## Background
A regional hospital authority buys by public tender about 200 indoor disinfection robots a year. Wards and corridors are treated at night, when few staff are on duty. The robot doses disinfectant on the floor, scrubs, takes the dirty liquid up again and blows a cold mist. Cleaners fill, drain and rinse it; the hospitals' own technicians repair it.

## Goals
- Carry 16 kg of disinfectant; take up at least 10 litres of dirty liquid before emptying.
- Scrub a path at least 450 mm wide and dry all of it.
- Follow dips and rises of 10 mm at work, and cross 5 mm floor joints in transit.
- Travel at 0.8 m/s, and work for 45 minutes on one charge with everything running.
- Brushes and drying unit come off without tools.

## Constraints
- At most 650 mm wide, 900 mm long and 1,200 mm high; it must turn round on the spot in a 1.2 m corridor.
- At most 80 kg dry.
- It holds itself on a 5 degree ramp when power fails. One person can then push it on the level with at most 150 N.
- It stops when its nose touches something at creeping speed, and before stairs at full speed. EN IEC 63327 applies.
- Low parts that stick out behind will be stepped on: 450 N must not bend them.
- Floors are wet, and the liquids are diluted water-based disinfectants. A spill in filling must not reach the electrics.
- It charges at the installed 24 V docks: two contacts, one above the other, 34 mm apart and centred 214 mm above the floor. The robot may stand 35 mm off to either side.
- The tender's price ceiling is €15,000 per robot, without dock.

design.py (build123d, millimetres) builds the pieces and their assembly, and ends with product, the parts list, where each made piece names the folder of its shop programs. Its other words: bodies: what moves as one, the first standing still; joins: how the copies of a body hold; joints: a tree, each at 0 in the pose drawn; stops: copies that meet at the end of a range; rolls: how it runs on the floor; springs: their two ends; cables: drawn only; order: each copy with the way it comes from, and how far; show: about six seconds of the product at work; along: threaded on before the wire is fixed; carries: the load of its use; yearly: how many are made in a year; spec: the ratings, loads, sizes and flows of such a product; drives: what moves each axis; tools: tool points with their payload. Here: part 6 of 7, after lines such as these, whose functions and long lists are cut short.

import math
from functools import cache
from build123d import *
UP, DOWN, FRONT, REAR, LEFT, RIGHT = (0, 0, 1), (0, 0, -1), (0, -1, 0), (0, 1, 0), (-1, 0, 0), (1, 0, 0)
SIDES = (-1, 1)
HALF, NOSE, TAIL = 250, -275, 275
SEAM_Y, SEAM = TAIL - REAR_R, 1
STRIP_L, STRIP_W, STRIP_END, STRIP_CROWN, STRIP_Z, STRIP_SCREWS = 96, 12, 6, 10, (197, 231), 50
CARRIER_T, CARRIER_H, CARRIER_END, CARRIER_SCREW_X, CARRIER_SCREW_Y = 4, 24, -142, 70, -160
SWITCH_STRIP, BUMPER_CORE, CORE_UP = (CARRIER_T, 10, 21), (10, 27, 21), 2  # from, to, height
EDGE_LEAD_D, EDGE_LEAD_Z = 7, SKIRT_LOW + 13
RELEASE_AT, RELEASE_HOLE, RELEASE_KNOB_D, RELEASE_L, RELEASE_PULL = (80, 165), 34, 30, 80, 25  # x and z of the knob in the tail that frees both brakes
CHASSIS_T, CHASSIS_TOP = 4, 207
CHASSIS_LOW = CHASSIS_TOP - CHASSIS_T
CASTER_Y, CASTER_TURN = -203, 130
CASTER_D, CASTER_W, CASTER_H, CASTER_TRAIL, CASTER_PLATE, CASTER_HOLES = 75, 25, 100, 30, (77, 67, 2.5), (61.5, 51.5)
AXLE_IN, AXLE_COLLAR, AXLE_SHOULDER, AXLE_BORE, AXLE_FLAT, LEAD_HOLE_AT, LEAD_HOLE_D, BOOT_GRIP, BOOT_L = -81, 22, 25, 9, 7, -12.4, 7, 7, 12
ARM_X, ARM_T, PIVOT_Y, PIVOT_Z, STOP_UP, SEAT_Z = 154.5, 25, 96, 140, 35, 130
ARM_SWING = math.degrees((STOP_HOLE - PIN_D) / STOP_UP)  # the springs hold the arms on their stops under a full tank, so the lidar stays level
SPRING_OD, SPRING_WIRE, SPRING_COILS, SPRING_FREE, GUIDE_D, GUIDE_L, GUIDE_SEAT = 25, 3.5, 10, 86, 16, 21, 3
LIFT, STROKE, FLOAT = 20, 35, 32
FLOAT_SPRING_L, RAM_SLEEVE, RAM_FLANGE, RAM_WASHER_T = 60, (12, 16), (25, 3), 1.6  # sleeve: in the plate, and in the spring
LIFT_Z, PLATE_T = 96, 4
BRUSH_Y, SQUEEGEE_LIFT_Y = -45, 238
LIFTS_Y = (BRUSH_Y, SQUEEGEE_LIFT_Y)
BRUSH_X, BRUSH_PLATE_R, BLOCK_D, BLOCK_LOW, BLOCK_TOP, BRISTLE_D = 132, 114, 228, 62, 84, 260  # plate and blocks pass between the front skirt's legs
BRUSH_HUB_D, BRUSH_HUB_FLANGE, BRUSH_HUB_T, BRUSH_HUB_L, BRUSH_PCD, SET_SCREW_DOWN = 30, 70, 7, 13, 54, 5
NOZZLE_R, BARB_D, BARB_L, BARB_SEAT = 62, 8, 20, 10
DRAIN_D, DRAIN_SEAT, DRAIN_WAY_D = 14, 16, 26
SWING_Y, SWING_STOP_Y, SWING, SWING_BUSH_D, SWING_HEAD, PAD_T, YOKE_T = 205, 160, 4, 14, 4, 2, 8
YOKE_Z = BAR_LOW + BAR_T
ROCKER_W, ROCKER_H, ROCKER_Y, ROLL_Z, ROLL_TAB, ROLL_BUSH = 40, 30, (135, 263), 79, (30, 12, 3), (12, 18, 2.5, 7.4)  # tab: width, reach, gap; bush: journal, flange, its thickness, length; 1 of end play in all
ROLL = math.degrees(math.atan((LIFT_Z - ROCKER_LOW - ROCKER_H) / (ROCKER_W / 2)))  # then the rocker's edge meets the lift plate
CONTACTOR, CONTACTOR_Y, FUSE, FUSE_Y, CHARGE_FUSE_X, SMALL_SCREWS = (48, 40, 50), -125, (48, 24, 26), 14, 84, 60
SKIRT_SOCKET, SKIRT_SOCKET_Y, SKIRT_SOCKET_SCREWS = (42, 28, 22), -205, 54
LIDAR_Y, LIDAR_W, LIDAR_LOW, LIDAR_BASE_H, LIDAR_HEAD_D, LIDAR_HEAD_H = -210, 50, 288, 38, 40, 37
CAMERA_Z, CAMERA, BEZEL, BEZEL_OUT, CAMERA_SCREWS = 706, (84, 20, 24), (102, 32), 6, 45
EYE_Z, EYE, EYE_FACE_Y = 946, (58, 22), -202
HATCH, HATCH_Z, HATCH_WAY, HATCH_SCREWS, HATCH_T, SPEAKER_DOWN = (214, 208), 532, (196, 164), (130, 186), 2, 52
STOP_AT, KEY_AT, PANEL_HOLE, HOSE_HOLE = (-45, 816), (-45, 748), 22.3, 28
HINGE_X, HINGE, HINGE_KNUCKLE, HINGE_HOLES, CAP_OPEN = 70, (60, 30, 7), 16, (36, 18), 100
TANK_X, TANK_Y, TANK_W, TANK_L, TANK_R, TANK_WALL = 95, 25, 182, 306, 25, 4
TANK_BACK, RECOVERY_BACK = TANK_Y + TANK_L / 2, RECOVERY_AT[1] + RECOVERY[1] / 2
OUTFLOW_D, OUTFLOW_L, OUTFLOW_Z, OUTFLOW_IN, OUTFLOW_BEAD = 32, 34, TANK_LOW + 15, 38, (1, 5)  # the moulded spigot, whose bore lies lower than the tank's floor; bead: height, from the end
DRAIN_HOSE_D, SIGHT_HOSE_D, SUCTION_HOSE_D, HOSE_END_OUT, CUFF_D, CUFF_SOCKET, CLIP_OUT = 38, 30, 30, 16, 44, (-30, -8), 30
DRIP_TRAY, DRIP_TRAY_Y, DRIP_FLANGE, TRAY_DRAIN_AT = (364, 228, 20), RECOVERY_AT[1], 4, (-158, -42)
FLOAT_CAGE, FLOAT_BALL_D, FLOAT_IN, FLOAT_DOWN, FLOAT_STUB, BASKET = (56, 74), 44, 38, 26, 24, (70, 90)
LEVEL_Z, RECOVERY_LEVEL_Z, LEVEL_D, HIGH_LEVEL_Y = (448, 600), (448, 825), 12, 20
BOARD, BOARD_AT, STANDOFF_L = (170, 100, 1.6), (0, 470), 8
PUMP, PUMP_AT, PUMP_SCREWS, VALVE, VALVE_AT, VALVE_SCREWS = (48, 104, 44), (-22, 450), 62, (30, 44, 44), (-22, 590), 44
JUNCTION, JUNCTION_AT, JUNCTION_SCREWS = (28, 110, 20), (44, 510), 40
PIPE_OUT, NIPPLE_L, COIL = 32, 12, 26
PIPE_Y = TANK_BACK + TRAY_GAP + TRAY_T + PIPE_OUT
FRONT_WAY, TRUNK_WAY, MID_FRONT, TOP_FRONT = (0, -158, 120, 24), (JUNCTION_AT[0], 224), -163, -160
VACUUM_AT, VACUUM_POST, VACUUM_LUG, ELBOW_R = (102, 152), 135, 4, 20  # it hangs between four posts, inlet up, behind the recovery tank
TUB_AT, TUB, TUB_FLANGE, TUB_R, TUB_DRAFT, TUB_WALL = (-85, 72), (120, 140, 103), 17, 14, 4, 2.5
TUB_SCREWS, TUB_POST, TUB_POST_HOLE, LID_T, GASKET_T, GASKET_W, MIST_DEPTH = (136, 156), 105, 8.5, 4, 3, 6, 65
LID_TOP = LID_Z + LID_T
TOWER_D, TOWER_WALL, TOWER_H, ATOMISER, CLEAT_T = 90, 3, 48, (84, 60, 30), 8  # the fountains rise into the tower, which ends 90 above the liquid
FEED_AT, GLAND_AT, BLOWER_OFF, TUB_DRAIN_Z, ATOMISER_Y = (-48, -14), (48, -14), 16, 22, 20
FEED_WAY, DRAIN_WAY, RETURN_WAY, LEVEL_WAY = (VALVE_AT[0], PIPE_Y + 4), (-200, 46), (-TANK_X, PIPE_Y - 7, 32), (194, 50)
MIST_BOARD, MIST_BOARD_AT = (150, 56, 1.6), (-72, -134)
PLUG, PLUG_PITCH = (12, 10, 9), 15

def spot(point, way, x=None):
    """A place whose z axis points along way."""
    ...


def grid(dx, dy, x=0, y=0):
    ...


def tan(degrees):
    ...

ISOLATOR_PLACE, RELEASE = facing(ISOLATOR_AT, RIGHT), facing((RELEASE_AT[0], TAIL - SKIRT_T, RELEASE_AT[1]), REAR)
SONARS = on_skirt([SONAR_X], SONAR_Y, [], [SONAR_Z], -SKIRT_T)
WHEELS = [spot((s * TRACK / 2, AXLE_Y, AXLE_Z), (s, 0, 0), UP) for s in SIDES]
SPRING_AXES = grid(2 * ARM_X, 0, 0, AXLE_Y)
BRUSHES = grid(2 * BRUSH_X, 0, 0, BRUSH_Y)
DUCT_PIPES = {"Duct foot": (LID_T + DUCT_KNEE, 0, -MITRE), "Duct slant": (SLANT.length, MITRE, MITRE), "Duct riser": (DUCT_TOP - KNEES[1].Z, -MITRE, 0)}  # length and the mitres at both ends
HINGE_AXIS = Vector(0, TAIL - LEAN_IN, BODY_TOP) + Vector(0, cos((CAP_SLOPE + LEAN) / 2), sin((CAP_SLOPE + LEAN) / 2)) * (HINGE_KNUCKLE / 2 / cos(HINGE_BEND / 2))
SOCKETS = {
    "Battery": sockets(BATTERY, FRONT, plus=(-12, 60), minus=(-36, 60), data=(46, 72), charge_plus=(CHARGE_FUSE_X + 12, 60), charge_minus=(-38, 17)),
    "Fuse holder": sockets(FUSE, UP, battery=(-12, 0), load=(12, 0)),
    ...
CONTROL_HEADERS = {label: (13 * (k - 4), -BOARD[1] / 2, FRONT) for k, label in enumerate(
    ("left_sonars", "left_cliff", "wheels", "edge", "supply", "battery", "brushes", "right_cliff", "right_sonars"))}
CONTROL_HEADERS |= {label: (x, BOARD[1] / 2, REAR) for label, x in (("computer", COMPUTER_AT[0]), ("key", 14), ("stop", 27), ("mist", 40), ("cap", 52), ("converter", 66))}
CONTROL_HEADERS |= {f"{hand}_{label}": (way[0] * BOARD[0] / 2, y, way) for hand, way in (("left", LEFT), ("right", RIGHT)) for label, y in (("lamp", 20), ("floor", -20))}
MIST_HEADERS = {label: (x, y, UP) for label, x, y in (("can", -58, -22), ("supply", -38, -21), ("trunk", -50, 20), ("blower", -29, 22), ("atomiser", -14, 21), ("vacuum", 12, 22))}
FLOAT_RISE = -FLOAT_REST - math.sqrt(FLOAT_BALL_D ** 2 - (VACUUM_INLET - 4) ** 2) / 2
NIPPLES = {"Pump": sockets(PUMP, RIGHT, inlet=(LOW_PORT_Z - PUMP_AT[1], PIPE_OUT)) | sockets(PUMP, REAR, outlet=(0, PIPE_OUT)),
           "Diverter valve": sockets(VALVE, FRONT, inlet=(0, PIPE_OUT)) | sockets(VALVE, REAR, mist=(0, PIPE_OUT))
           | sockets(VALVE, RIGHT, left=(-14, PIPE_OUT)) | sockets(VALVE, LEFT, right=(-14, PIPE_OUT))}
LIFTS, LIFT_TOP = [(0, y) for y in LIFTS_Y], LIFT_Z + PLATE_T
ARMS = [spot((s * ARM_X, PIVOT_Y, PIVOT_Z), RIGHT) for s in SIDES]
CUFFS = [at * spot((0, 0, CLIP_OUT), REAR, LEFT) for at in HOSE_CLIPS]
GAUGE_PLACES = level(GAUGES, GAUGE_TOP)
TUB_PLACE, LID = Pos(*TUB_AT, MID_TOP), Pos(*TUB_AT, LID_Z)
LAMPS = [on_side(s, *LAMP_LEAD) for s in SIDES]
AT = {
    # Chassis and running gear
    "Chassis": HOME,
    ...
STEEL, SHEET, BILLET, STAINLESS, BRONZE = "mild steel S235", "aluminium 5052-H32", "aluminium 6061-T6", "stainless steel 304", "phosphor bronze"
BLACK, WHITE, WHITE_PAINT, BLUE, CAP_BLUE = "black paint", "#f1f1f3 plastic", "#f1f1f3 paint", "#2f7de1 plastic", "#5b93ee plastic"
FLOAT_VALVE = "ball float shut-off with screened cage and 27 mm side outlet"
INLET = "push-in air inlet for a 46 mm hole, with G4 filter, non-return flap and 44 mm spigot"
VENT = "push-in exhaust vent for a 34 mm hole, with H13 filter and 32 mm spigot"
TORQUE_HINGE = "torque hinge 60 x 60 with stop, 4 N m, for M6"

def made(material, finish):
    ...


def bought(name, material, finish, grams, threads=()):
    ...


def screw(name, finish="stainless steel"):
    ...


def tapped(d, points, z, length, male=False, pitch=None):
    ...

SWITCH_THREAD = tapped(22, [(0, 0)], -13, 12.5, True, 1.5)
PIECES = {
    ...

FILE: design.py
    "Board standoff": bought("male-female hexagon standoff M3 x 8 + 4", "brass", "brass", 2, tapped(3, [(0, 0)], 0, -4, True) + tapped(3, [(0, 0)], STANDOFF_L, -6)),
    "Board screw": screw("ISO7380 M3x6"),
    "Antenna": bought("Wi-Fi and 4G antenna, M12 foot", "ABS", "black plastic", 30, tapped(12, [(0, 0)], 0, -14, True, 1)),
    "Cap switch": bought("diffuse light switch M12, 24 V, range 150 mm", "ABS", "black plastic", 15, tapped(12, [(0, 0)], 0, -20, True, 1)),
    "Deck nut": bought("panel nut M12x1", "brass", "nickel", 4, tapped(12, [(0, 0)], 0, 4, False, 1)),
    "Tank pad": made("rubber EPDM", "black rubber"),
    "Tank cushion": made("foam", "black foam"),
    "Tank": made("HDPE", "#e9e6dc plastic"),
    "Recovery tank": made("HDPE", "#e9e6dc plastic"),
    "Tank cap": bought("push-on tank cap 84 mm", "rubber EPDM", "black rubber", 60),
    "Recovery lid": made("acrylic", "clear"),
    "Lid ring": made("acrylic", "clear"),
    "Lid gasket": made("foam", "black foam"),
    "Strainer": bought("filler strainer basket 75 x 90", "PP", "white plastic", 25),
    "Port grommet": bought("pipe grommet 32 x 20", "rubber EPDM", "black rubber", 9),
    "Vacuum seal": bought("top-hat tank grommet 27 mm, for a 32 mm hole", "rubber EPDM", "black rubber", 3),
    "Low port seal": bought("top-hat tank grommet 16 mm, for a 21 mm hole", "rubber EPDM", "black rubber", 2),
    "High port seal": bought("top-hat tank grommet 32 mm, for a 37 mm hole", "rubber EPDM", "black rubber", 4),
    "Level seal": bought("top-hat tank grommet 12 mm, for a 17 mm hole", "rubber EPDM", "black rubber", 1.5),
    "Tank outlet": bought("push-in tank elbow 16 mm with filter, 8 mm barb", "PP", "white plastic", 9),
    "Return valve": bought("solenoid valve 2/2 for liquids, 24 V 5 W, open at rest, push-in tank mount", "PP", "black plastic", 85),
    "Suction inlet": bought("push-in tank inlet with pipe 25 x 272, for a 27 mm grommet", "PP", "grey plastic", 40),
    "Suction cuff": bought("elbow cuff of the stretch suction hose 25 x 840", "rubber EPDM", "dark grey rubber", 25),
    "Debris basket": bought("push-on debris basket 70 x 90, 0.3 l, for a 25 mm pipe", "PP", "grey plastic", 32),
    "Float cage": bought(FLOAT_VALVE, "PP", "white plastic", 45),
    "Float ball": bought(FLOAT_VALVE, "PP", "white plastic", 8),
    "Level sensor": bought("optical level switch 12 mm, 5 V, push-in", "PVDF", "white plastic", 6),
    "Sight hose end": bought("32 mm cuff of the clear level hose 25 x 500", "rubber EPDM", "black rubber", 18),
    "Drain hose end": bought("cuff of the drain hose 32 x 800", "rubber EPDM", "black rubber", 18),
    "Hose clamp": bought("worm-drive hose clip DIN 3017, 25 to 40 x 9", STAINLESS, "stainless steel", 18),
    "Hose clip": bought("pipe clip 44 mm, for M4", "PP", "grey plastic", 8),
    "Hose guide": bought("pipe clip 32 mm, for M4", "PP", "grey plastic", 6),
    "Clip screw": screw("ISO7380 M4x12"),
    "Clip nut": screw("ISO4032 M4"),
    "Sight spout": bought("screw-on hose end with spout, for 25 mm level hose", "PP", "grey plastic", 45),
    "Drain cuff": bought("screw-on hose end with screw cap, for 32 mm drain hose", "PP", "grey plastic", 40),
    "Drip tray": made("PP", "white plastic"),
    "Filler seal": bought("top-hat tank grommet 84 mm, for an 89 mm hole", "rubber EPDM", "black rubber", 11),
    "Neck seal": bought("top-hat sealing strip 10 x 4.5, cut to length and joined", "rubber EPDM", "black rubber", 25),
    "Tray drain": bought("push-in flush drain with 14 mm barb, for a 16 mm hole", "PP", "white plastic", 3),
    "Pump": bought("brushless magnetic-drive pump 24 V 20 W, 2 l/min", "PP", "black plastic", 340),
    "Diverter valve": bought("solenoid diverter valve 3/2 for liquids, 24 V 5 W, single outlet open at rest, twin outlet when on", "PP", "black plastic", 110),
    "Junction box": bought("sealed passive junction box, seven sockets, 24 V 4 A", "PBT", "dark grey plastic", 70),
    "Pump screw": screw("ISO7380 M4x6"),
    "Deck grommet": bought("cable grommet for a 20 mm hole in 4 mm sheet", "rubber EPDM", "black rubber", 2),
    "Drain grommet": bought("cable grommet for a 26 mm hole in 4 mm sheet", "rubber EPDM", "black rubber", 3),
    "Hose gland": bought("sleeve grommet 12 mm, for a 20 mm hole in 4 mm sheet", "rubber EPDM", "black rubber", 3),
    "Drain gland": bought("sleeve grommet 18 mm, for a 26 mm hole in 4 mm sheet", "rubber EPDM", "black rubber", 4),
    "Vacuum standoff": bought("male-female hexagon standoff M4 x 135 + 4", "aluminium", "aluminium", 20, tapped(4, [(0, 0)], 0, -4, True) + tapped(4, [(0, 0)], VACUUM_POST, -10)),
    "Vacuum motor": bought("brushless bypass vacuum motor 24 V 250 W with driver and discharge horn, 9 kPa", "aluminium", "aluminium", 1250),
    "Vacuum screw": screw("ISO4762 M4x12"),
    "Vacuum elbow": bought("moulded hose elbow 27 mm, 90 degrees", "rubber EPDM", "black rubber", 32),
    "Exhaust sleeve": bought("push-on pipe coupling 32 mm, 28 long", "rubber EPDM", "black rubber", 11),
    "Mist tub": made("PP", "white plastic"),
    "Tub seal": bought("top-hat tank grommet 10 mm, for a 15 mm hole", "rubber EPDM", "black rubber", 1),
    "Tub barb": bought("push-in hose barb 8 mm, for a tank grommet", "PP", "white plastic", 3),
    "Standpipe": made("PP", "white plastic"),
    "Atomiser cleat": made("PP", "white plastic"),
    "Atomiser": bought("ultrasonic atomiser, six discs 1.7 MHz, 24 V 120 W, with level switch and thermal cut-out", "stainless steel 316", "stainless steel", 420),
    "Tub standoff": bought("male-female hexagon standoff M4 x 105 + 4", "aluminium", "aluminium", 11, tapped(4, [(0, 0)], 0, -4, True) + tapped(4, [(0, 0)], TUB_POST, -10)),
    "Mist gasket": made("foam", "black foam"),
    "Mist lid": made("PP", "white plastic"),
    "Baffle": made("PP", "white plastic"),
    "Mist tower": made("PP", "grey plastic"),
    "Tower cap": made("PP", "white plastic"),
    "Lid frame": made(SHEET, "aluminium"),
    "Tub screw": screw("ISO7380 M4x16"),
    "Lead gland": bought("push-in cable gland 10 mm", "PA6", "black plastic", 2),

    "Mist blower": bought("centrifugal blower 24 V 10 W, 35 m3/h", "PBT", "black plastic", 110),
    "Blower screw": screw("ISO7380 M4x12"),
    "Blower nut": screw("ISO4032 M4"),
    "Duct foot": made("PP", "grey plastic"),
    "Duct slant": made("PP", "grey plastic"),
    "Duct riser": made("PP", "grey plastic"),
    "Duct seal": made("foam", "black foam"),
    "Intake duct": made("PA12", "white plastic"),
    "Intake insert": {"bought": "INSERT M4x6"},
    "Intake screw": screw("ISO7380 M4x10"),
    "Intake seal": made("foam", "black foam"),
    "Intake sleeve": bought("push-on pipe coupling 44 mm, 28 long", "rubber EPDM", "black rubber", 15),
    "Front shell": made("ABS", WHITE),
    "Rear shell": made("ABS", WHITE),
    "Shell block": made("ABS", "white plastic"),
    "Block screw": screw("ISO4762 M4x8"),
    "Foot block": made("PA12", "white plastic"),
    "Foot insert": {"bought": "INSERT M4x6"},
    "Side cleat": made(SHEET, "aluminium"),
    "Rear cleat": made(SHEET, "aluminium"),
    "Cleat screw": screw("ISO7380 M4x8"),
    "Side foot screw": screw("ISO4762 M4x10"),
    "Rear foot screw": screw("ISO7380 M4x8"),
    "Grip": made("PA12", WHITE_PAINT),
    "Camera bezel": made("PA12", WHITE_PAINT),
    "Depth camera": bought("stereo depth camera 84 x 20, USB 3, 5 V 3 W", "aluminium", "black glass", 70, tapped(3, grid(CAMERA_SCREWS, 0), -CAMERA[2], 4)),
    "Camera screw": screw("ISO7380 M3x6"),
    "Top camera": bought("wide-angle camera 58 x 22, USB, 5 V 1 W", "PC", "black plastic", 25),
    "Left lamp frame": made("PA12", "black paint"),
    "Right lamp frame": made("PA12", "black paint"),
    "Lamp lens": made("acrylic", "#c9b62c plastic"),
    "Signal lamp": bought("LED signal lamp 24 V 1 W", "PC", "#d8dcd0 plastic", 8),
    "Hatch": made(SHEET, WHITE_PAINT),
    "Hatch backing": made(SHEET, "aluminium"),
    "Hatch screw": screw("ISO7380 M4x10"),
    "Hatch mat": bought("filter mat G3, 180 x 88 x 5", "foam", "grey foam", 3),
    "Loudspeaker": bought("loudspeaker 52 mm, 4 ohm 5 W", "steel", "black paint", 60),
    "Exhaust vent": bought(VENT, "PP", "white plastic", 30),
    "Exhaust filter": bought(VENT, "paper", "white plastic", 12),
    "Air inlet": bought(INLET, "PP", "white plastic", 34),
    "Inlet filter": bought(INLET, "foam", "grey foam", 3),
    "Stop button": bought("latching emergency stop button, 22 mm hole, 2 NC, 24 V 6 A", "PA6", "red plastic", 56, SWITCH_THREAD),
    "Key switch": bought("key switch, 22 mm hole, 24 V 10 A", "PA6", "chrome", 60, SWITCH_THREAD),
    "Switch nut": bought("fixing ring M22x1.5", "PA6", "grey plastic", 4, tapped(22, [(0, 0)], 0, 6, False, 1.5)),
    "Cap": made("ABS", CAP_BLUE),
    "Mist outlet": made("PA12", WHITE_PAINT),
    "Hinge fixed leaf": bought(TORQUE_HINGE, "zinc", "black paint", 125),
    "Hinge moving leaf": bought(TORQUE_HINGE, "zinc", "black paint", 83),
    "Hinge bracket": made(SHEET, "aluminium"),
    "Hinge bracket screw": screw("ISO4762 M4x8"),
    "Cap stiffener": made(SHEET, "aluminium"),
    "Hinge nut": {"bought": "CLINCH M6"},
    "Hinge screw": screw("ISO10642 M6x20"),
}
for name, piece in PIECES.items():
    if "bought" not in piece:
        piece["folder"] = name.lower().replace(" ", "_")


def each(name, part=0, parts=1):
    """The names of a piece's copies, or of one of so many equal runs of them."""
    run = len(AT[name]) // parts
    return [f"{name}-{k + 1}" for k in range(part * run, (part + 1) * run)]


def some(name, *numbers):
    return [f"{name}-{k}" for k in numbers]


def share(part, parts, *names):
    return [copy for name in names for copy in each(name, part, parts)]


def every(*names):
    return share(0, 1, *names)


def place(copy):
    name, _, number = copy.rpartition("-")
    return AT[name][int(number) - 1]


def way_of(at, local=UP):
    return [round(v, 5) + 0.0 for v in (at * Pos(local)).position - at.position]


def put(copies, way, travel=60):
    return [{"put": [copies] if isinstance(copies, str) else copies, "from": list(way), "travel": travel}]


def drive(copies, travel=35, local=UP):
    """Screws and fittings go in along their own axes."""
    ways = {}
    for copy in copies:
        ways.setdefault(tuple(way_of(place(copy), local)), []).append(copy)
    return [step for way, like in ways.items() for step in put(like, way, travel)]


def slip(copy, up, aside):
    """In from the side, then up or down its own axis."""
    return {"put": [copy], "path": [[0, 0, up], list(aside)]}


def group(name, first, *steps):
    return [{"group": name, "steps": [{"put": [first] if isinstance(first, str) else first}, *sum(steps, [])]}]


def joined(how, copies, hosts):
    """Joins each copy to its host; fewer hosts take equal runs of copies."""
    copies, hosts = ([v] if isinstance(v, str) else v for v in (copies, hosts))
    return [[copy, hosts[k * len(hosts) // len(copies)], how] for k, copy in enumerate(copies)]


HANDS = ("left", "right")  # as seen from the front
RAM_PARTS, BRUSH_PARTS = ("Lift ram", "Ram sleeve", "Ram washer", "Ram screw"), ("Brush block", "Brush clutch", "Bristles")
BODIES = {"frame": ["Chassis-1"], "caster fork": ["Caster fork-1"], "caster wheel": every("Caster wheel", "Caster tread"), "lidar head": ["Lidar head-1"], "float ball": ["Float ball-1"], "release knob": ["Release knob-1"],
          "brush ram": share(0, 2, *RAM_PARTS), "squeegee ram": share(1, 2, *RAM_PARTS),
          "brush deck": every("Brush plate", "Brush motor", "Brush motor screw") + some("Hose barb", 1, 2) + each("Guide rod") + each("Rod screw", 0, 2),
          "squeegee lift": every("Lift plate", "Squeegee rod") + each("Rod screw", 1, 2),
          "rocker": every("Rocker", "Roll bush", "Roll screw", "Thrust pad", "Swing bush", "Swing screw"),
          "squeegee": every("Squeegee yoke", "Squeegee spacer", "Squeegee knob", "Squeegee bar", "Front blade", "Rear blade", "Front strap", "Rear strap", "Strap screw", "Hose spigot", "Roller post", "Roller screw",
                            "Castor arm", "Castor arm screw", "Gauge stem", "Gauge nut"),
          "cap": every("Cap", "Mist outlet", "Duct seal", "Hinge moving leaf", "Cap stiffener") + share(1, 2, "Hinge nut", "Hinge screw")}
JOINTS = [
    {"name": "caster swivel", "type": "hinge", "on": "frame", "moves": "caster fork", "at": [0, CASTER_Y, CASTER_H], "axis": UP},
    {"name": "caster wheel", "type": "hinge", "on": "caster fork", "moves": "caster wheel", "at": place("Caster wheel-1").position, "axis": way_of(place("Caster wheel-1"))},
    {"name": "lidar", "type": "hinge", "on": "frame", "moves": "lidar head", "at": [0, LIDAR_Y, LIDAR_LOW + LIDAR_BASE_H], "axis": UP},
    {"name": "float valve", "type": "slide", "on": "frame", "moves": "float ball", "at": place("Float ball-1").position, "axis": UP, "range": [0, FLOAT_RISE], "holds_by": "load"},
    {"name": "brake release", "type": "slide", "on": "frame", "moves": "release knob", "at": RELEASE.position, "axis": REAR, "range": [0, RELEASE_PULL], "holds_by": ["Release body-1", "Release knob-1"]},
    {"name": "cap", "type": "hinge", "on": "frame", "moves": "cap", "at": HINGE_AXIS, "axis": LEFT, "range": [0, CAP_OPEN], "holds_by": ["Hinge fixed leaf-1", "Hinge moving leaf-1"]}]
DRIVES = [{"joint": "lidar", "by": ["Lidar-1", "Lidar head-1"], "rated": 0.01, "peak": 0.02, "speed": 3600}]
STOPS = [{"joint": "cap", "at": 0, "between": ["Cap-1", "Front shell-1"]}, {"joint": "cap", "at": CAP_OPEN, "between": ["Hinge moving leaf-1", "Hinge fixed leaf-1"]},
         *[{"joint": "float valve", "at": end, "between": ["Float ball-1", "Float cage-1"]} for end in (0, FLOAT_RISE)],
         *[{"joint": "brake release", "at": end, "between": ["Release knob-1", "Release body-1"]} for end in (0, RELEASE_PULL)],
         *[{"joint": "squeegee roll", "at": s * ROLL, "between": ["Rocker-1", "Lift plate-1"]} for s in SIDES],
         *[{"joint": "squeegee swing", "at": s * SWING, "between": ["Squeegee yoke-1", "Swing bush-2"]} for s in SIDES]]
SPRINGS, LEGS, BRUSH_STEPS, RAM_STEPS = [], [], [], []
for n, (tool, body, plate, y) in enumerate(zip(("brush", "squeegee"), ("brush deck", "squeegee lift"), ("Brush plate-1", "Lift plate-1"), LIFTS_Y), 1):
    spring = f"{tool.capitalize()} spring-1"
    JOINTS += [
        {"name": f"{tool} lift", "type": "slide", "on": "frame", "moves": f"{tool} ram", "at": [0, y, CHASSIS_TOP], "axis": DOWN, "range": [0, STROKE]},
        {"name": f"{tool} float", "type": "slide", "on": f"{tool} ram", "moves": body, "at": [0, y, LIFT_TOP], "axis": UP, "range": [0, FLOAT], "after": {f"{tool} lift": LIFT}}]
    DRIVES += [{"joint": f"{tool} lift", "by": [f"Lift actuator-{n}", f"Lift ram-{n}"], "rated": 500, "peak": 600, "speed": 10, "brake": True}]  # it holds by its self-locking screw and has no brake of its own
    STOPS += [{"joint": f"{tool} lift", "at": end, "between": [f"Lift ram-{n}", f"Lift actuator-{n}"]} for end in (0, STROKE)]
    STOPS += [{"joint": f"{tool} float", "at": end, "between": [plate, f"{stop}-{n}"]} for end, stop in ((0, "Ram washer"), (FLOAT, "Ram sleeve"))]
    SPRINGS += [{"copy": spring, "from": [body, [0, y, LIFT_TOP]], "to": [f"{tool} ram", [0, y, LIFT_TOP + FLOAT_SPRING_L]]}]
    RAM_STEPS += [put(spring, UP) + put(f"Ram sleeve-{n}", UP, 80)]
JOINTS += [
    {"name": "squeegee roll", "type": "hinge", "on": "squeegee lift", "moves": "rocker", "at": [0, SWING_Y, ROLL_Z], "axis": REAR, "range": [-ROLL, ROLL]},
    {"name": "squeegee swing", "type": "hinge", "on": "rocker", "moves": "squeegee", "at": [0, SWING_Y, YOKE_Z], "axis": UP, "range": [-SWING, SWING]}]
for k, (hand, side) in enumerate(zip(HANDS, SIDES)):
    n, outward, inward = k + 1, (side, 0, 0), (-side, 0, 0)
    BODIES[f"{hand} arm"] = [f"Spring guide-{n}"] + share(k, 2, "Suspension arm", "Pivot bush", "Axle cap", "Axle cap screw", "Lower guide screw", "Axle", "Axle boot", "Wheel stator",
                                                          "Encoder board", "Encoder screw", "Encoder dowel", "Bearing inner ring", "Wheel brake", "Brake screw")
    BODIES[f"{hand} wheel"] = share(k, 2, "Rim", "Tyre", "Magnet ring", "Wheel cover", "Cover screw", "Cover o-ring", "Bearing outer ring", "Wheel seal", "Encoder ring", "Brake disc")
    BODIES[f"{hand} brush"] = share(k, 2, "Brush motor shaft", "Brush hub", "Hub set screw", "Drive pin", "Hub magnet", *BRUSH_PARTS)
    BODIES[f"{hand} roller"], BODIES[f"{hand} gauge fork"], BODIES[f"{hand} gauge wheel"] = (some(name, n) for name in ("Corner roller", "Gauge fork", "Gauge wheel"))
    JOINTS += [
        {"name": f"{hand} suspension", "type": "hinge", "on": "frame", "moves": f"{hand} arm", "at": ARMS[k].position, "axis": RIGHT, "range": [0, ARM_SWING]},
        {"name": f"{hand} wheel", "type": "hinge", "on": f"{hand} arm", "moves": f"{hand} wheel", "at": WHEELS[k].position, "axis": RIGHT},
        {"name": f"{hand} brush", "type": "hinge", "on": "brush deck", "moves": f"{hand} brush", "at": [*BRUSHES[k], LIFT_Z], "axis": [0, 0, -side]},
        {"name": f"{hand} roller", "type": "hinge", "on": "squeegee", "moves": f"{hand} roller", "at": place(f"Corner roller-{n}").position, "axis": UP},
        {"name": f"{hand} gauge swivel", "type": "hinge", "on": "squeegee", "moves": f"{hand} gauge fork", "at": GAUGE_PLACES[k].position, "axis": UP},
        {"name": f"{hand} gauge wheel", "type": "hinge", "on": f"{hand} gauge fork", "moves": f"{hand} gauge wheel", "at": place(f"Gauge wheel-{n}").position, "axis": RIGHT}]
    DRIVES += [
        {"joint": f"{hand} wheel", "by": [f"Wheel stator-{n}", f"Magnet ring-{n}"], "rated": 6, "peak": 15, "speed": 560, "brake": True},
        {"joint": f"{hand} brush", "by": [f"Brush motor-{n}", f"Brush motor shaft-{n}"], "rated": 4.5, "peak": 9, "speed": 1080}]
    STOPS += [{"joint": f"{hand} suspension", "at": end, "between": [f"Suspension arm-{n}", f"Pivot pin-{2 * n}"]} for end in (0, ARM_SWING)]
    SPRINGS += [{"copy": f"Suspension spring-{n}", "from": [f"{hand} arm", [*SPRING_AXES[k], SEAT_Z + GUIDE_SEAT]], "to": ["frame", [*SPRING_AXES[k], CHASSIS_LOW - GUIDE_SEAT]]}]
    outer_bearing, inner_bearing = (some("Bearing inner ring", 2 * k + b) + some("Bearing outer ring", 2 * k + b) for b in (1, 2))
    LEGS += group(
        f"{hand} leg", f"Rim-{n}", put(f"Tyre-{n}", inward), put(outer_bearing, inward), put(f"Magnet ring-{n}", inward),
        group(f"{hand} stator", f"Axle-{n}", put(f"Wheel stator-{n}", outward), put(f"Encoder dowel-{n}", inward, 20), put(f"Encoder board-{n}", inward, 80), drive(each("Encoder screw", k, 2))),
        put(f"@{hand} stator", inward, 70),
        group(f"{hand} cover", f"Wheel cover-{n}", put(inner_bearing, outward), put(f"Wheel seal-{n}", inward), put(f"Encoder ring-{n}", outward), put(f"Cover o-ring-{n}", outward, 15)),
        put(f"@{hand} cover", inward, 80), drive(each("Cover screw", k, 2)), put(share(k, 2, "Wheel brake", "Brake disc"), inward, 70), put(f"Axle boot-{n}", inward, 20),
        group(f"{hand} arm", f"Suspension arm-{n}", drive(each("Pivot bush", k, 2)), drive(some("Spring guide", n)), drive(some("Lower guide screw", n))), put(f"@{hand} arm", UP, 110),
        put(f"Axle cap-{n}", DOWN), drive(each("Axle cap screw", k, 2)), drive(each("Brake screw", k, 2), 45), put(f"Suspension spring-{n}", UP))
    LEGS += put(f"@{hand} leg", DOWN, 140) + drive(each("Pivot pin", k, 2), 45) + drive(each("Pin clip", k, 2), 20, REAR)
    BRUSH_STEPS += [{"put": share(k, 2, *BRUSH_PARTS), "path": [[0, 0, -BRUSH_HUB_L - 3], [side * (BRISTLE_D + 30), 0, 0]]}]  # in from the side, with the robot on the floor

TANK_PAIR = every("Tank", "Recovery tank")
# Screws without a lock nut go in with medium thread locker, but not the squeegee's knobs and the screws that carry current; those in the pan's floor are sealed under their heads.
JOINS = [
    *joined("press", each("Pivot bush"), each("Suspension arm")), *joined("press", each("Wheel stator"), each("Axle")), *joined("press", each("Encoder dowel"), each("Wheel stator")),
    *joined("glue", each("Tyre"), each("Rim")), *joined("glue", each("Magnet ring"), each("Rim")), *joined("glue", each("Encoder ring"), each("Wheel cover")),
    *joined("press", each("Wheel seal"), each("Wheel cover")), *joined("press", each("Axle boot"), each("Axle")),
    *joined("press", each("Bearing outer ring"), ["Rim-1", "Wheel cover-1", "Rim-2", "Wheel cover-2"]),
    *joined("press", each("Drive pin"), each("Brush hub")), *joined("glue", each("Hub magnet"), each("Brush hub")), *joined("magnet", each("Hub magnet"), each("Brush clutch")),
    *joined("snap", every("Hose barb", "Drain barb"), ["Brush plate-1", "Brush plate-1", "Mist lid-1", "Chassis-1", "Chassis-1"]), *joined("glue", "Hose spigot-1", "Squeegee bar-1"),
    *joined("glue", each("Sonar")[:len(SONARS)], "Front skirt-1"), *joined("glue", each("Sonar")[len(SONARS):], "Rear skirt-1"),
    *joined("glue", each("Sensor holder"), ["Upper deck-1", "Rear skirt-1"]), *joined("glue", each("Floor sensor"), each("Sensor holder")),
    *joined("glue", every("Bumper", "Safety edge"), "Bumper carrier-1"), *joined("glue", every("Bumper", "Safety edge"), "Bumper core-1"),
    *joined("glue", each("Waist hanger"), "Waist-1"), *joined("press", each("Hanger insert"), each("Waist hanger")),
    *joined("glue", every("Ledge block", "Band block"), "Waist-1"), *joined("press", each("Waist insert"), every("Ledge block", "Band block")), *joined("glue", each("Corner sonar"), "Waist-1"),
    *joined("glue", every("Tank pad", "Deck rim", "Cable collar"), "Upper deck-1"), *joined("snap", "Deck drain-1", "Upper deck-1"), *joined("glue", each("Tank cushion"), "Middle deck-1"),
    *joined("press", every("Tank cap", "Port grommet", "Low port seal", "High port seal"), "Tank-1"), *joined("press", every("Vacuum seal", "Neck seal"), "Recovery tank-1"), *joined("press", each("Level seal"), TANK_PAIR),
    *joined("press", every("Sight hose end", "Drain hose end"), TANK_PAIR), *joined("clamp", each("Hose clamp"), every("Sight hose end", "Drain hose end")),
    *joined("glue", every("Lid ring", "Lid gasket"), "Recovery lid-1"), *joined("rests", "Lid gasket-1", "Recovery tank-1"),
    *joined("press", "Tub seal-1", "Mist tub-1"),
    *joined("press", every("Tank outlet", "Return valve", "Float cage", "Suction inlet", "Level sensor", "Tub barb"), every("Low port seal", "High port seal", "Vacuum seal", "Level seal", "Tub seal")),
    *joined("press", every("Debris basket", "Suction cuff"), "Suction inlet-1"), *joined("press", every("Vacuum elbow", "Exhaust sleeve"), "Vacuum motor-1"), *joined("press", "Vacuum elbow-1", "Float cage-1"),
    *joined("press", every("Intake insert", "Intake sleeve"), "Intake duct-1"), *joined("glue", "Intake seal-1", "Intake duct-1"),
    *joined("press", every("Filler seal", "Neck seal"), "Drip tray-1"), *joined("snap", "Tray drain-1", "Top deck-1"), *joined("snap", every("Sight spout", "Drain cuff"), each("Hose clip")),
    *joined("weld", every("Standpipe", "Atomiser cleat"), "Mist tub-1"), *joined("weld", every("Baffle", "Mist tower"), "Mist lid-1"),  # hot-air welds in polypropylene
    *joined("weld", "Tray drain-1", "Drip tray-1"), *joined("weld", every("Mist tower", "Duct foot"), "Tower cap-1"), *joined("weld", every("Duct foot", "Duct riser"), "Duct slant-1"),
    *joined("press", "Lead sleeve-1", "Bumper carrier-1"), *joined("snap", "Lead gland-1", "Mist lid-1"), *joined("rests", "Atomiser-1", "Mist tub-1"), *joined("glue", "Duct seal-1", "Mist outlet-1"),
    *joined("glue", every("Shell block", "Foot block", "Grip", "Camera bezel", "Left lamp frame", "Right lamp frame", "Top camera"), "Front shell-1"), *joined("press", each("Foot insert"), each("Foot block")),
    *joined("glue", each("Lamp lens"), every("Left lamp frame", "Right lamp frame")), *joined("glue", each("Signal lamp"), every("Left lamp frame", "Right lamp frame")),
    *joined("glue", every("Hatch backing", "Hinge bracket"), "Rear shell-1"), *joined("glue", each("Cap stiffener"), "Cap-1"),
    *joined("press", each("Hinge nut"), every("Hinge bracket", "Cap stiffener")), *joined("snap", every("Exhaust vent", "Air inlet"), "Rear shell-1"),
    *joined("glue", every("Loudspeaker", "Hatch mat"), "Hatch-1"), *joined("glue", "Mist outlet-1", "Cap-1")]

SKIRT_FIXINGS = [[copy for copy in each("Skirt screw") if (place(copy).position.Y > SEAM_Y) == rear] for rear in (False, True)]
# Every cover goes on last, so it comes off the finished robot with the tanks full. The hatch gives the pump and the valves.
# The rear shell is drawn off over the unclipped hoses, and the front shell after it; they give the boards, the mist unit and the hoses' clamps.
# The front skirt is drawn 100 forward on its slack leads, which are then unplugged; it comes off with its bumper, and gives the fuses and drivers.
# The waist hangs from the upper deck, so with both skirts off the battery is unplugged and drawn out to the right.
ORDER = [
    {"put": ["Chassis-1"]}, *put(each("Deck grommet")[3:] + each("Drain barb"), UP, 20), *drive(every("Release body", "Release knob"), 100), *drive(each("Release nut"), 90),
    *put(each("Post"), UP), *drive(each("Post screw", 0, 2)), *put(each("Cheek"), DOWN), *drive(each("Cheek screw")), *drive(each("Spring guide", 1, 2)), *drive(each("Upper guide screw")),
    *put(each("Cliff sensor"), DOWN), *drive(each("Cliff sensor screw")), *put(every("Ball bush", "Squeegee ball bush"), UP, 80), *drive(each("Ball bush screw")),
    *put(share(0, 2, "Lift actuator", "Lift ram"), UP, 130), *put(share(1, 2, "Lift actuator", "Lift ram"), UP, 130), *drive(each("Actuator screw")),
    *group("caster", "Caster bracket-1", put(every("Caster plate", "Caster fork", "Caster wheel", "Caster tread"), DOWN), [slip(c, -16, (math.copysign(60, place(c).position.X), 0, 0)) for c in each("Caster bolt")], put(each("Caster nut"), UP, 20)),
    *put("@caster", DOWN, 140), *drive(each("Caster bracket screw")), *drive(each("Caster bracket nut")), *LEGS,
    *put(every("Wheel driver", "Brush driver", "Contactor", "Fuse holder", "Charge fuse", "Skirt socket", "Isolator bracket"), UP), *drive(every("Socket screw", "Isolator bracket screw")),
    *put("Isolator-1", RIGHT), *drive(each("Isolator screw")),
    *group("lidar", "Lidar bracket-1", put(every("Lidar", "Lidar head"), UP), drive(each("Lidar screw"))), *put("@lidar", UP), *drive(each("Unit screw")),
    *group("brush deck", "Brush plate-1", *[put(share(k, 2, "Brush motor", "Brush motor shaft"), UP) for k in (0, 1)], drive(each("Brush motor screw")),
           *[group(f"{hand} hub", f"Brush hub-{k + 1}", put(each("Drive pin", k, 2), UP, 20), put(each("Hub magnet", k, 2), DOWN, 20)) + put(f"@{hand} hub", DOWN) for k, hand in enumerate(HANDS)],
           drive(each("Hub set screw")), put(each("Guide rod"), UP), drive(each("Rod screw", 0, 2)), drive(some("Hose barb", 1, 2)), RAM_STEPS[0]),
    *put("@brush deck", DOWN, 220), *drive(["Ram washer-1"]), *drive(["Ram screw-1"], 90),
    *group("squeegee lift", "Lift plate-1", put(each("Squeegee rod"), UP), drive(each("Rod screw", 1, 2)), drive(each("Roll bush"), 15, DOWN), put("Rocker-1", DOWN), drive(each("Roll screw")),
           put("Thrust pad-1", DOWN), put("Squeegee yoke-1", DOWN), drive(each("Swing bush")), drive(each("Swing screw")), RAM_STEPS[1]),
    *put("@squeegee lift", DOWN, 190), *drive(["Ram washer-2"], 60), *drive(["Ram screw-2"], 130),
    *BRUSH_STEPS,
    *group("upper deck", "Upper deck-1", put(every("Hose gland", "Drain gland", "Deck drain", "Cable collar", "Deck rim"), UP, 40), put(every("Side cleat", "Rear cleat"), UP), drive(each("Cleat screw")),
           drive(each("Sensor holder", 0, 2)), drive(each("Floor sensor", 0, 2)), put(each("Lower upright"), UP), drive(each("Upright screw", 0, 4)), put(each("Tank pad"), UP),
           group("waist", "Waist-1", put(each("Ledge block"), DOWN), put(each("Band block"), DOWN), drive(each("Waist hanger"), 25, DOWN), drive(every("Waist insert", "Hanger insert"), 15), drive(each("Corner sonar"), 25, DOWN)),
           put("@waist", DOWN, 90), drive(each("Hanger screw"))),
    *put("@upper deck", UP, 90), *drive(each("Post screw", 1, 2)), *put("Battery-1", RIGHT, 460), *drive(each("Battery screw")),
    *group("electronics", "Electronics tray-1", put(every("Computer", "Converter"), FRONT), drive(each("Electronics screw")), drive(each("Board standoff", 0, 2)), put("Control board-1", FRONT), drive(each("Board screw", 0, 2))),
    *group("pump", "Pump tray-1", put(every("Pump", "Diverter valve", "Junction box"), REAR), drive(each("Pump screw"))), *put(["@electronics"], UP), *put(["@pump"], UP), *[slip(c, 12, (0, 30 * s, 0)) for s, k in zip(SIDES, (0, 1)) for c in each("Tray screw", k, 4)],
    *group("disinfectant tank", "Tank-1", drive(every("Low port seal", "High port seal") + each("Level seal", 0, 2)), drive(every("Tank outlet", "Return valve") + each("Level sensor", 0, 2)),
           drive(["Sight hose end-1"], 40), drive(["Hose clamp-1"], 50), drive(["Port grommet-1"]), put("Strainer-1", UP, 100)),
    *put("@disinfectant tank", UP, 350),
    *group("recovery tank", "Recovery tank-1", drive(["Level seal-3"]), drive(["Level sensor-3"]), drive(["Drain hose end-1"], 40), drive(["Hose clamp-2"], 50)), *put("@recovery tank", UP, 350),
    *group("middle deck", "Middle deck-1", put(each("Deck grommet")[:3] + each("Drain grommet"), UP, 20), put(each("Upper upright"), UP), drive(each("Upright screw", 1, 4)), put(each("Tank cushion"), DOWN)), *put("@middle deck", UP, 290),
    *drive(each("Upright screw", 2, 4)), *drive(each("Tray screw", 1, 2)), *drive(each("Vacuum seal") + ["Level seal-4"]), *drive(["Level sensor-4"]), *drive(each("Vacuum standoff")),
    *group("vacuum motor", "Vacuum motor-1", put("Vacuum elbow-1", UP), drive(["Exhaust sleeve-1"])), *put("@vacuum motor", UP, 250),
    *drive(each("Vacuum screw")), *drive(["Suction inlet-1"], 100),
    *drive(each("Board standoff", 1, 2)), *put("Mist board-1", UP), *drive(each("Board screw", 1, 2)), *drive(each("Tub standoff")),
    *group("mist tub", "Mist tub-1", put(every("Standpipe", "Atomiser cleat"), UP, 130), drive(["Tub seal-1"]), drive(["Tub barb-1"]), put("Atomiser-1", UP, 120)), *put("@mist tub", UP, 140), *put("Mist gasket-1", UP),
    *group("mist lid", "Mist lid-1", put("Lid frame-1", UP), put("Baffle-1", DOWN), *[put(every(name), UP) for name in ("Mist tower", "Tower cap", *DUCT_PIPES)], drive(["Hose barb-3", "Lead gland-1"]),
           put("Mist blower-1", UP), drive(each("Blower screw")), drive(each("Blower nut"))),
    *put("@mist lid", UP), *drive(each("Tub screw")),
    *group("top deck", "Top deck-1", put(every("Antenna", "Cap switch", "Drip tray"), UP), put(each("Deck nut"), DOWN), drive(every("Filler seal", "Neck seal", "Tray drain")),
           group("intake", "Intake duct-1", drive(every("Intake insert", "Intake seal", "Intake sleeve"), 20)), put("@intake", DOWN), drive(each("Intake screw"))),
    *put("@top deck", UP, 160), *drive(each("Upright screw", 3, 4)),
    {"put": every("Float cage", "Float ball"), "path": [[0, -FLOAT_STUB - 10, 0], [0, 0, 180]]}, {"put": ["Debris basket-1"], "path": [[0, -14, 0], [0, 0, 120]]},
    *group("recovery lid", "Recovery lid-1", put("Lid ring-1", DOWN), put("Lid gasket-1", DOWN)), *put("@recovery lid", UP), *put("Tank cap-1", UP),
    *group("front shell", "Front shell-1", drive(each("Shell block"), 30, RIGHT), drive(each("Foot block"), 30, DOWN), drive(each("Foot insert"), 15),
           put(every("Grip", "Camera bezel", "Top camera"), FRONT), put("Depth camera-1", FRONT), drive(each("Camera screw")),
           drive(every("Left lamp frame", "Right lamp frame")), *[put(f"{name}-{k + 1}", way_of(at)) for name in ("Lamp lens", "Signal lamp") for k, at in enumerate(LAMPS)]),
    *put("@front shell", FRONT, 420), *drive(every("Side foot screw", "Block screw")),
    *group("rear shell", "Rear shell-1", drive(each("Hatch backing"), 30, DOWN), put(each("Hinge bracket"), FRONT), drive(each("Hinge nut", 0, 2), 15),
           drive(every("Stop button", "Key switch", "Hose clip"), 60), drive(each("Switch nut"), 60, DOWN), drive(some("Clip screw", 1, 2), 60), drive(some("Clip nut", 1, 2))),
    *put("@rear shell", REAR, 170), *drive(every("Rear foot screw", "Hinge bracket screw")), *drive(every("Exhaust vent", "Exhaust filter")), *drive(every("Air inlet", "Inlet filter")),
    *group("hatch", "Hatch-1", drive(each("Loudspeaker")), drive(each("Hatch mat"), 20, DOWN)), *put("@hatch", REAR), *drive(each("Hatch screw")), *put("Suction cuff-1", REAR), *drive(every("Sight spout", "Drain cuff"), 50, REAR),
    *group("cap", "Cap-1", put("Mist outlet-1", UP), put("Duct seal-1", DOWN), put(each("Cap stiffener"), DOWN), drive(each("Hinge nut", 1, 2), 15), *[put(share(k, 2, "Hinge fixed leaf", "Hinge moving leaf"), REAR) for k in (0, 1)], drive(each("Hinge screw", 1, 2))),
    *put("@cap", UP, 120), *drive(each("Hinge screw", 0, 2)),
    *group("front skirt", "Front skirt-1", drive(each("Sonar")[:len(SONARS)], 30, DOWN), put(each("Strip insulator"), FRONT), put(each("Charging strip"), FRONT), put("Strip backing-1", REAR),
           drive(each("Strip spacer")), drive(each("Strip washer")), drive(each("Strip screw")),
           group("bumper", "Bumper carrier-1", put("Lead sleeve-1", REAR, 20), put("Safety edge-1", UP), put("Bumper core-1", UP), put("Bumper-1", UP)), put("@bumper", FRONT, 180), drive(each("Carrier screw"), 20)),
    *put("@front skirt", FRONT, 430), *drive(SKIRT_FIXINGS[0]),
    *group("rear skirt", "Rear skirt-1", drive(each("Sonar")[len(SONARS):], 30, DOWN), drive(each("Sensor holder", 1, 2)), drive(each("Floor sensor", 1, 2)),
           drive(each("Hose guide")), drive(["Clip screw-3"], 50), drive(["Clip nut-3"])),
    *put("@rear skirt", REAR, 160), *drive(SKIRT_FIXINGS[1]), *drive(each("Waist screw")),
    *group("squeegee", "Squeegee bar-1", put("Hose spigot-1", UP), put("Front blade-1", FRONT), put("Front strap-1", FRONT), put("Rear blade-1", REAR), put("Rear strap-1", REAR), drive(each("Strap screw")),
           *[put(share(k, 2, "Roller post", "Corner roller"), UP) for k in (0, 1)], drive(each("Roller screw")), put(each("Castor arm"), UP), drive(each("Castor arm screw")),
           *[group(f"{hand} gauge", share(k, 2, "Gauge stem", "Gauge fork", "Gauge wheel"), drive(some("Gauge nut", k + 1))) + put(f"@{hand} gauge", DOWN) for k, hand in enumerate(HANDS)], drive(each("Gauge nut", 1, 2))),
    *put("@squeegee", REAR, 100), *put(each("Squeegee spacer"), UP), *drive(each("Squeegee knob"), 70)]


# Cables and hoses

def socket(copy, label):
    return place(copy) * SOCKETS[copy.rpartition("-")[0]][label] * Pos(0, 0, PLUG[2])


def nipple(copy, label):
    return place(copy) * NIPPLES[copy.rpartition("-")[0]][label] * Pos(0, 0, NIPPLE_L)


def tail(copy, point, way):
    """Where a unit's own lead, or a barb, ends."""
    return place(copy) * spot(point, way)


def control(label):
    x, y, way = CONTROL_HEADERS[label]
    return tail("Control board-1", (x, y, BOARD[2] + 4.4), way) * Pos(0, 0, -6)


def mist(label):
    x, y, way = MIST_HEADERS[label]
    return tail("Mist board-1", (x, y, MIST_BOARD[2]), way)


def cable(d, start, end, *via, finish="black rubber", radius=0, moves="frame", free=1, inside=0):
    """Leaves start and reaches end along their axes, and rounds every corner between. If start lies on a body that moves, the first free corners hang loose."""
    (a, out), (b, back) = ((at.position, Vector(way_of(at))) for at in (start, end))
    via = [Vector(p) for p in via]
    if via:
        first, last = a + out * (via[0] - a).dot(out), b + back * (via[-1] - b).dot(back)
        via = [first] + [p for p in via if min((p - first).length, (p - last).length) > 7] + [last] * ((last - first).length > 7)
    points = [a, *via, b]
    ways = [(q - p).normalized() for p, q in zip(points, points[1:])]
    through = [[moves, a - out * inside, out]] * bool(inside) + [[moves, a, out]]
    for k, (corner, u, v) in enumerate(zip(points[1:], ways, ways[1:])):
        reach = (radius or 3.3 * d) * tan(u.get_angle(v) / 2)
        ends = [["frame", corner - u * reach, u], ["frame", corner + v * reach, v]] if reach > 0.3 else []
        through += ends if moves == "frame" or k >= free else ends[1:] * (k == free - 1)
    return {"d": d, "finish": finish, "through": through + [["frame", b, -back]]}


def hose(start, end, *via, bore=BARB_D, **more):
    return cable(bore + 4, start, end, *via, finish="#d9dee0 rubber", **more)


# Rails
#   24 V battery: the pack, 30 Ah, 60 A, 29.2 V at the end of a charge; charged through the two strips and a 20 A fuse; over the main fuse and the isolator to the contactor's box, 10 mm2.
#     The isolator is turned from outside, and leaves nothing live behind the main fuse. The strips are dead unless the pack's port sees a charger.
#     The box's blade fuses guard the branches: wheels 30 A, brushes 25 A, vacuum 15 A, mist 10 A, logic 7.5 A.
#   24 V drives: behind the contactor, 45 A; its coil runs through the stop button and the safety edge's transistor, so either cuts wheels, brushes, lifts, suction and mist, and the brakes fall in.
#     After a bump the controller may bridge the edge's transistor, never the stop button, for 3 s at a time; the edge also holds the wheel driver's forward limit, so the robot can only back off.
#     With no power at all, the knob in the tail draws both brakes open by cable and locks; its switch takes the wheel driver's enable away meanwhile.
#   24 V logic: from the contactor's box over the control board's 3 A fuse and the key switch, 2 A.
#   12 V: the converter, 8 A, for computer and lidar, and over a 1 A fuse for sonars and floor sensors.  5 V and 3.3 V: regulators on each board, for up to 42 V behind a suppressor diode.
# Loads
#   Hub motors with their encoders: wheel driver, 15 A each, one hybrid cable through each axle. Brakes, 0.5 A: the driver's two brake outputs, one cable each.
#   Brush motors, 5 A, and lift actuators, 2 A, which lock themselves: brush driver, one cable each.
#   Vacuum motor: own driver, 11 A from the contactor, enabled by a transistor of the mist board.
#   Atomiser, 5 A, and blower: transistors of the mist board, one cable each.
#   Pump, two valves and four level switches: mist board, over the trunk and the junction box.
#   Sonars and rear floor sensors: RS-485 of the control board, a chain on each side. Front floor sensors, cliff sensors, safety edge (over the skirt's socket), cap switch, stop button, key and lamps: one cable each to the control board.
#   Both drivers, battery and mist board: CAN of the control board. Lidar, cameras, antenna, loudspeaker and control board: the computer's ports.
# Each cable holds all the cores of its unit; crimped lugs and the larger plugs of the power leads are drawn like the others
RED, GREY = "red rubber", "grey rubber"
RISE_Y, TRUNK_Y, FEED_Y = -150, -166, -178  # the rows in which leads climb: to the control board, past the middle deck, and in front of both
POWER_Z, CAN_Z, CLIFF_Z, CHAIN_Z, LAMP_X = 292, 268, 280, 292, 135
WHEEL_CABLE_D, WHEEL_CORE_D, WHEEL_LOW_Z, WHEEL_HIGH_Z, BESIDE = 8, 2.4, 172, 277, 6  # the brake's cable runs beside the motor's
STRIPPED = 12  # the wheel cable's sheath ends so far short of the axle's cross hole
IN_AXLE = LEAD_HOLE_AT - STRIPPED - AXLE_IN + BOOT_L
WHEEL_RUNS = [[(-90, 110), (-90, -84), (-160, -84)], [(55, 110), (-62, 110), (-78, -30), (-78, -95), (-140, -95)]]  # the corners under the chassis, then those over it
BETWEEN_X, BOWDEN_D, BOWDEN_R = -4, 5, 25  # the row in which leads pass between the mist tub and the recovery tank
RELEASE_ENDS = [tail("Release body-1", (x, y, -RELEASE_L), DOWN) for x, y in ((2.5, -1.5), (-2.5, -1.5), (0, 3))]
BOWDEN_RUNS = [[(-177, 175, 166), (-135, 140, 152), (-60, 130, 150), (77.5, 130, 150), (77.5, 175, 163.5)], [(177, 175, 166), (135, 140, 152), (82.5, 140, 152), (82.5, 175, 163.5)]]
CABLES = [
    # Power
    cable(6, socket("Battery-1", "plus"), socket("Fuse holder-1", "battery"), (-12, FUSE_Y, 267), finish=RED),
    cable(6, socket("Fuse holder-1", "load"), socket("Isolator-1", "fuse"), (12, FUSE_Y, 310), (150, -5, 310), (196, -54, 310), finish=RED),
    cable(6, socket("Isolator-1", "load"), socket("Contactor-1", "plus"), (196, -78, 314), (60, -80, 318), (16, -115, 318), finish=RED),
    cable(6, socket("Battery-1", "minus"), socket("Contactor-1", "minus"), (-36, 10, 267), (-36, BRUSH_Y, POWER_Z)),
    cable(3.5, socket("Battery-1", "charge_plus"), socket("Charge fuse-1", "battery"), (CHARGE_FUSE_X + 12, FUSE_Y, 267), finish=RED),
    cable(3.5, socket("Charge fuse-1", "strip"), socket("Skirt socket-1", "plus"), (38, -8, 258), (38, -40, 224), (38, -152, 222), (14, -170, 219), finish=RED),
    cable(3.5, socket("Skirt socket-1", "plus_strip"), tail("Strip screw-4", (0, 0, 2.2), UP), (14, -243, 219), (86, -243, 219), (86, -243, 246), (50, -250, 246), (STRIP_SCREWS / 2, -250, STRIP_Z[1]), finish=RED),
    cable(3.5, socket("Battery-1", "charge_minus"), socket("Skirt socket-1", "minus"), (-38, -152, 224), (-14, -170, 219)),
    cable(3.5, socket("Skirt socket-1", "minus_strip"), tail("Strip screw-1", (0, 0, 2.2), UP), (-14, -243, 219), (-86, -243, 219), (-86, -248, 246), (-STRIP_SCREWS / 2, -253, 246)),
    cable(8, socket("Contactor-1", "wheels"), socket("Wheel driver-1", "power"), (-48, -136, 237), (-78, -165, 228)),
    cable(8, socket("Contactor-1", "brushes"), socket("Brush driver-1", "power"), (48, -136, 237), (78, -165, 228)),
    cable(6, socket("Contactor-1", "logic"), control("supply"), (0, -135, 300), (0, RISE_Y - 1, 340), (0, RISE_Y - 1, 380), (0, -148, 405)),
    cable(7, socket("Contactor-1", "vacuum"), socket("Vacuum motor-1", "power"), (0, FEED_Y, 240), (0, FEED_Y, 280), (22, -163, 335), (22, -163, 405), (22, FEED_Y, 445), (22, FEED_Y, 758),
          (22, -145, 758), (BETWEEN_X, -110, 758), (BETWEEN_X, VACUUM_AT[1], 758)),
    cable(6, socket("Contactor-1", "mist"), mist("supply"), (16, FEED_Y, 240), (16, FEED_Y, 275), (42, -163, 325), (42, -163, 405), (42, FEED_Y, 445), (42, FEED_Y, 785), (-80, FEED_Y, 785)),
    cable(5, control("converter"), socket("Converter-1", "board")),
    cable(4, socket("Converter-1", "computer"), socket("Computer-1", "power")),
    # Motors of the brush deck and the lifts
    cable(5, socket("Brush motor-1", "motor"), socket("Brush driver-1", "left"), (-BRUSH_X, BRUSH_Y, 335), (-60, -88, 335), (0, -88, 306), (140, -88, 306), moves="brush deck", free=3),
    cable(5, socket("Brush motor-2", "motor"), socket("Brush driver-1", "right"), (BRUSH_X, BRUSH_Y, 335), (156, -100, 335), (156, -125, 300), moves="brush deck", free=3),
    cable(4, socket("Lift actuator-1", "motor"), socket("Brush driver-1", "brush_lift"), (84, BRUSH_Y, 273), (84, -95, 273), (150, -95, 273), (172, -135, 273)),
    cable(4, socket("Lift actuator-2", "motor"), socket("Brush driver-1", "squeegee_lift"), (42, SQUEEGEE_LIFT_Y, 305), (185, 70, 305), (186, 15, 305), (220, -20, 300), (220, -100, 300), (188, -140, 275)),
    # Signals
    cable(3.5, socket("Battery-1", "data"), control("battery"), (46, 20, 279), (46, -40, 327), (26, -110, 327), (13, RISE_Y, 327), (13, RISE_Y, 380), (13, -148, 405), finish=GREY),
    cable(3, tail("Safety edge-1", (0, NOSE - CARRIER_T, EDGE_LEAD_Z - CORE_UP), REAR), socket("Skirt socket-1", "edge"), (0, -259, EDGE_LEAD_Z), (0, -259, 276), (0, -238, 276), (0, -238, 219), finish=GREY),
    cable(3, socket("Skirt socket-1", "board"), control("edge"), (-13, SKIRT_SOCKET_Y, 262), (-13, RISE_Y, 262), (-13, RISE_Y, 380), (-13, -148, 405), finish=GREY),

    cable(3, RELEASE_ENDS[2], socket("Wheel driver-1", "enable"), (RELEASE_AT[0], 175, 168), (60, 130, 188), (-30, 50, 188), (-57, 24, 188), (-57, 24, 292), (-84, -20, 292), (-84, -90, 292), (-180, -90, 292), finish=GREY),
    cable(4, socket("Lidar-1", "data"), socket("Computer-1", "lidar"), (-12, -163, LIDAR_LOW + 12), finish=GREY),
    cable(4, control("computer"), socket("Computer-1", "board"), finish=GREY),
    cable(4, control("key"), tail("Key switch-1", (0, 0, -47), DOWN), (14, -148, 535), (14, TRUNK_Y, 570), (14, TRUNK_Y, 796), (BETWEEN_X, -122, 796), (BETWEEN_X, 168, 796), (KEY_AT[0], 170, 780), (KEY_AT[0], 185, 747)),
    cable(4, control("stop"), tail("Stop button-1", (0, 0, -47), DOWN), (27, -148, 535), (29, TRUNK_Y, 570), (29, TRUNK_Y, 806), (BETWEEN_X, -122, 806), (BETWEEN_X, 172, 806), (STOP_AT[0], 180, 813), finish="yellow rubber"),
    cable(3.5, control("mist"), mist("can"), (40, -148, 535), (40, TRUNK_Y, 570), (40, TRUNK_Y, 768), (25, -140, 768), (-110, -140, 768), finish=GREY),
    cable(3, control("cap"), tail("Cap switch-1", (0, 0, -20), DOWN), (52, -148, 535), (51, TRUNK_Y, 570), (51, TRUNK_Y, 900), finish=GREY),
    cable(4.5, socket("Computer-1", "depth"), tail("Depth camera-1", (0, 0, -CAMERA[2]), DOWN), (-20, -167, CAMERA_Z), (0, -205, CAMERA_Z)),
    cable(4, socket("Computer-1", "top"), tail("Top camera-1", (-12, -EYE[1] / 2, -23), FRONT), (-38, -167, 850), (-12, -179, 910)),
    cable(3, socket("Computer-1", "antenna"), tail("Antenna-1", (0, 0, -14), DOWN), (-56, -167, 895), (BETWEEN_X, -100, 895), (BETWEEN_X, 95, 895)),
    cable(3, socket("Computer-1", "speaker"), tail("Loudspeaker-1", (14, 0, 18), RIGHT), (-195, -148, 605), (-218, -110, 605), (-218, 150, 605), (-150, 244, 520), (-60, 252, HATCH_Z - SPEAKER_DOWN), finish=GREY),
    # Mist unit
    cable(4.5, mist("atomiser"), place("Atomiser-1") * Pos(36, -23, ATOMISER[2]), (-45, -113, 868), (-25, -60, 868), (-25, 20, 868), *[(LID * Pos(*GLAND_AT, up)).position for up in (44, -24)], (LID * Pos(36, -3, -52)).position),
    cable(3, mist("blower"), socket("Mist blower-1", "motor"), (-12, -112, 882), (-12, 0, 882), (-12, 39, LID_TOP + 20)),
    cable(3, mist("vacuum"), socket("Vacuum motor-1", "enable"), (BETWEEN_X, -112, 783), (BETWEEN_X, VACUUM_AT[1], 783), finish=GREY),
    cable(8, mist("trunk"), socket("Junction box-1", "trunk"), (-45, -122, 772), (BETWEEN_X, -70, 772), (BETWEEN_X, 180, 772), (*TRUNK_WAY, 772), (*TRUNK_WAY, 670), (JUNCTION_AT[0], 197, 610), finish=GREY),
    *[cable(3, socket("Junction box-1", label), tail(f"Level sensor-{k + 1}", (0, 0, 16), UP), (JUNCTION_AT[0], y, socket("Junction box-1", label).position.Z), finish=GREY)
      for k, (label, y) in enumerate((("tank_low", 236), ("tank_high", 236), ("recovery_low", 230)))],
    cable(3, socket("Junction box-1", "recovery_high"), tail("Level sensor-4", (0, 0, 16), UP), (JUNCTION_AT[0], 232, 510), (100, 232, 510), (*LEVEL_WAY, 620), (*LEVEL_WAY, 760), (202, HIGH_LEVEL_Y, 795), finish=GREY),
    cable(3.5, socket("Junction box-1", "pump"), socket("Pump-1", "motor"), (10, 249, 515)),
    cable(3, socket("Junction box-1", "diverter"), socket("Diverter valve-1", "coil"), (9, 249, 562)),
    cable(3, socket("Junction box-1", "return_valve"), socket("Return valve-1", "coil"), (0, 250, 629)),
    # Hoses; each goes over its barb and has an ear clip there, but is drawn from the barb's tip
    # At rest the diverter opens to the mist tub, which lies above the tank, so nothing siphons onto the floor; the return valve then lowers the tub's level to below the discs.
    hose(tail("Tank outlet-1", (-BARB_L, 0, PIPE_Y - TANK_BACK), LEFT), nipple("Pump-1", "inlet")),
    hose(nipple("Pump-1", "outlet"), nipple("Diverter valve-1", "inlet")),
    hose(nipple("Diverter valve-1", "mist"), tail("Hose barb-3", (0, 0, BARB_L), UP), (VALVE_AT[0], PIPE_Y, 640), (*FEED_WAY, 680), (*FEED_WAY, 846), (-40, 158, 856), (-112, 158, 868), (-133, 120, 890)),
    hose(tail("Tub barb-1", (0, 0, BARB_L), UP), tail("Return valve-1", (0, BARB_L, PIPE_Y - TANK_BACK), REAR), (-TANK_X, PIPE_Y, 735.4)),
    hose(tail("Tray drain-1", (0, 0, -TUB_WALL - PLATE_T - BARB_L), DOWN), tail("Drain barb-1", (0, 0, BARB_L), UP), (*TRAY_DRAIN_AT, 880), (*DRAIN_WAY, 800), bore=DRAIN_D),
    hose(tail("Deck drain-1", (0, 0, -PLATE_T - BARB_L), DOWN), tail("Drain barb-2", (0, 0, BARB_L), UP), bore=DRAIN_D),
    # Each hose leaves level, below its tank's floor; unclipped, it falls past the squeegee to a floor drain or a can. The clear one shows the disinfectant's level.
    cable(SIGHT_HOSE_D, tail("Sight hose end-1", (0, 0, HOSE_END_OUT), UP), tail("Sight spout-1", (0, 0, CUFF_SOCKET[1]), DOWN), (-TANK_X, 440, OUTFLOW_Z), (CUFFS[0] * Pos(0, 0, -56)).position,
          radius=3 * SIGHT_HOSE_D + 1, finish="#d9dee0 rubber"),
    cable(DRAIN_HOSE_D, tail("Drain hose end-1", (0, 0, HOSE_END_OUT), UP), tail("Drain cuff-1", (0, 0, CUFF_SOCKET[1]), DOWN), (TANK_X, 440, OUTFLOW_Z), (CUFFS[1] * Pos(0, 0, -70)).position,
          radius=3 * DRAIN_HOSE_D + 1, finish="dark grey rubber"),
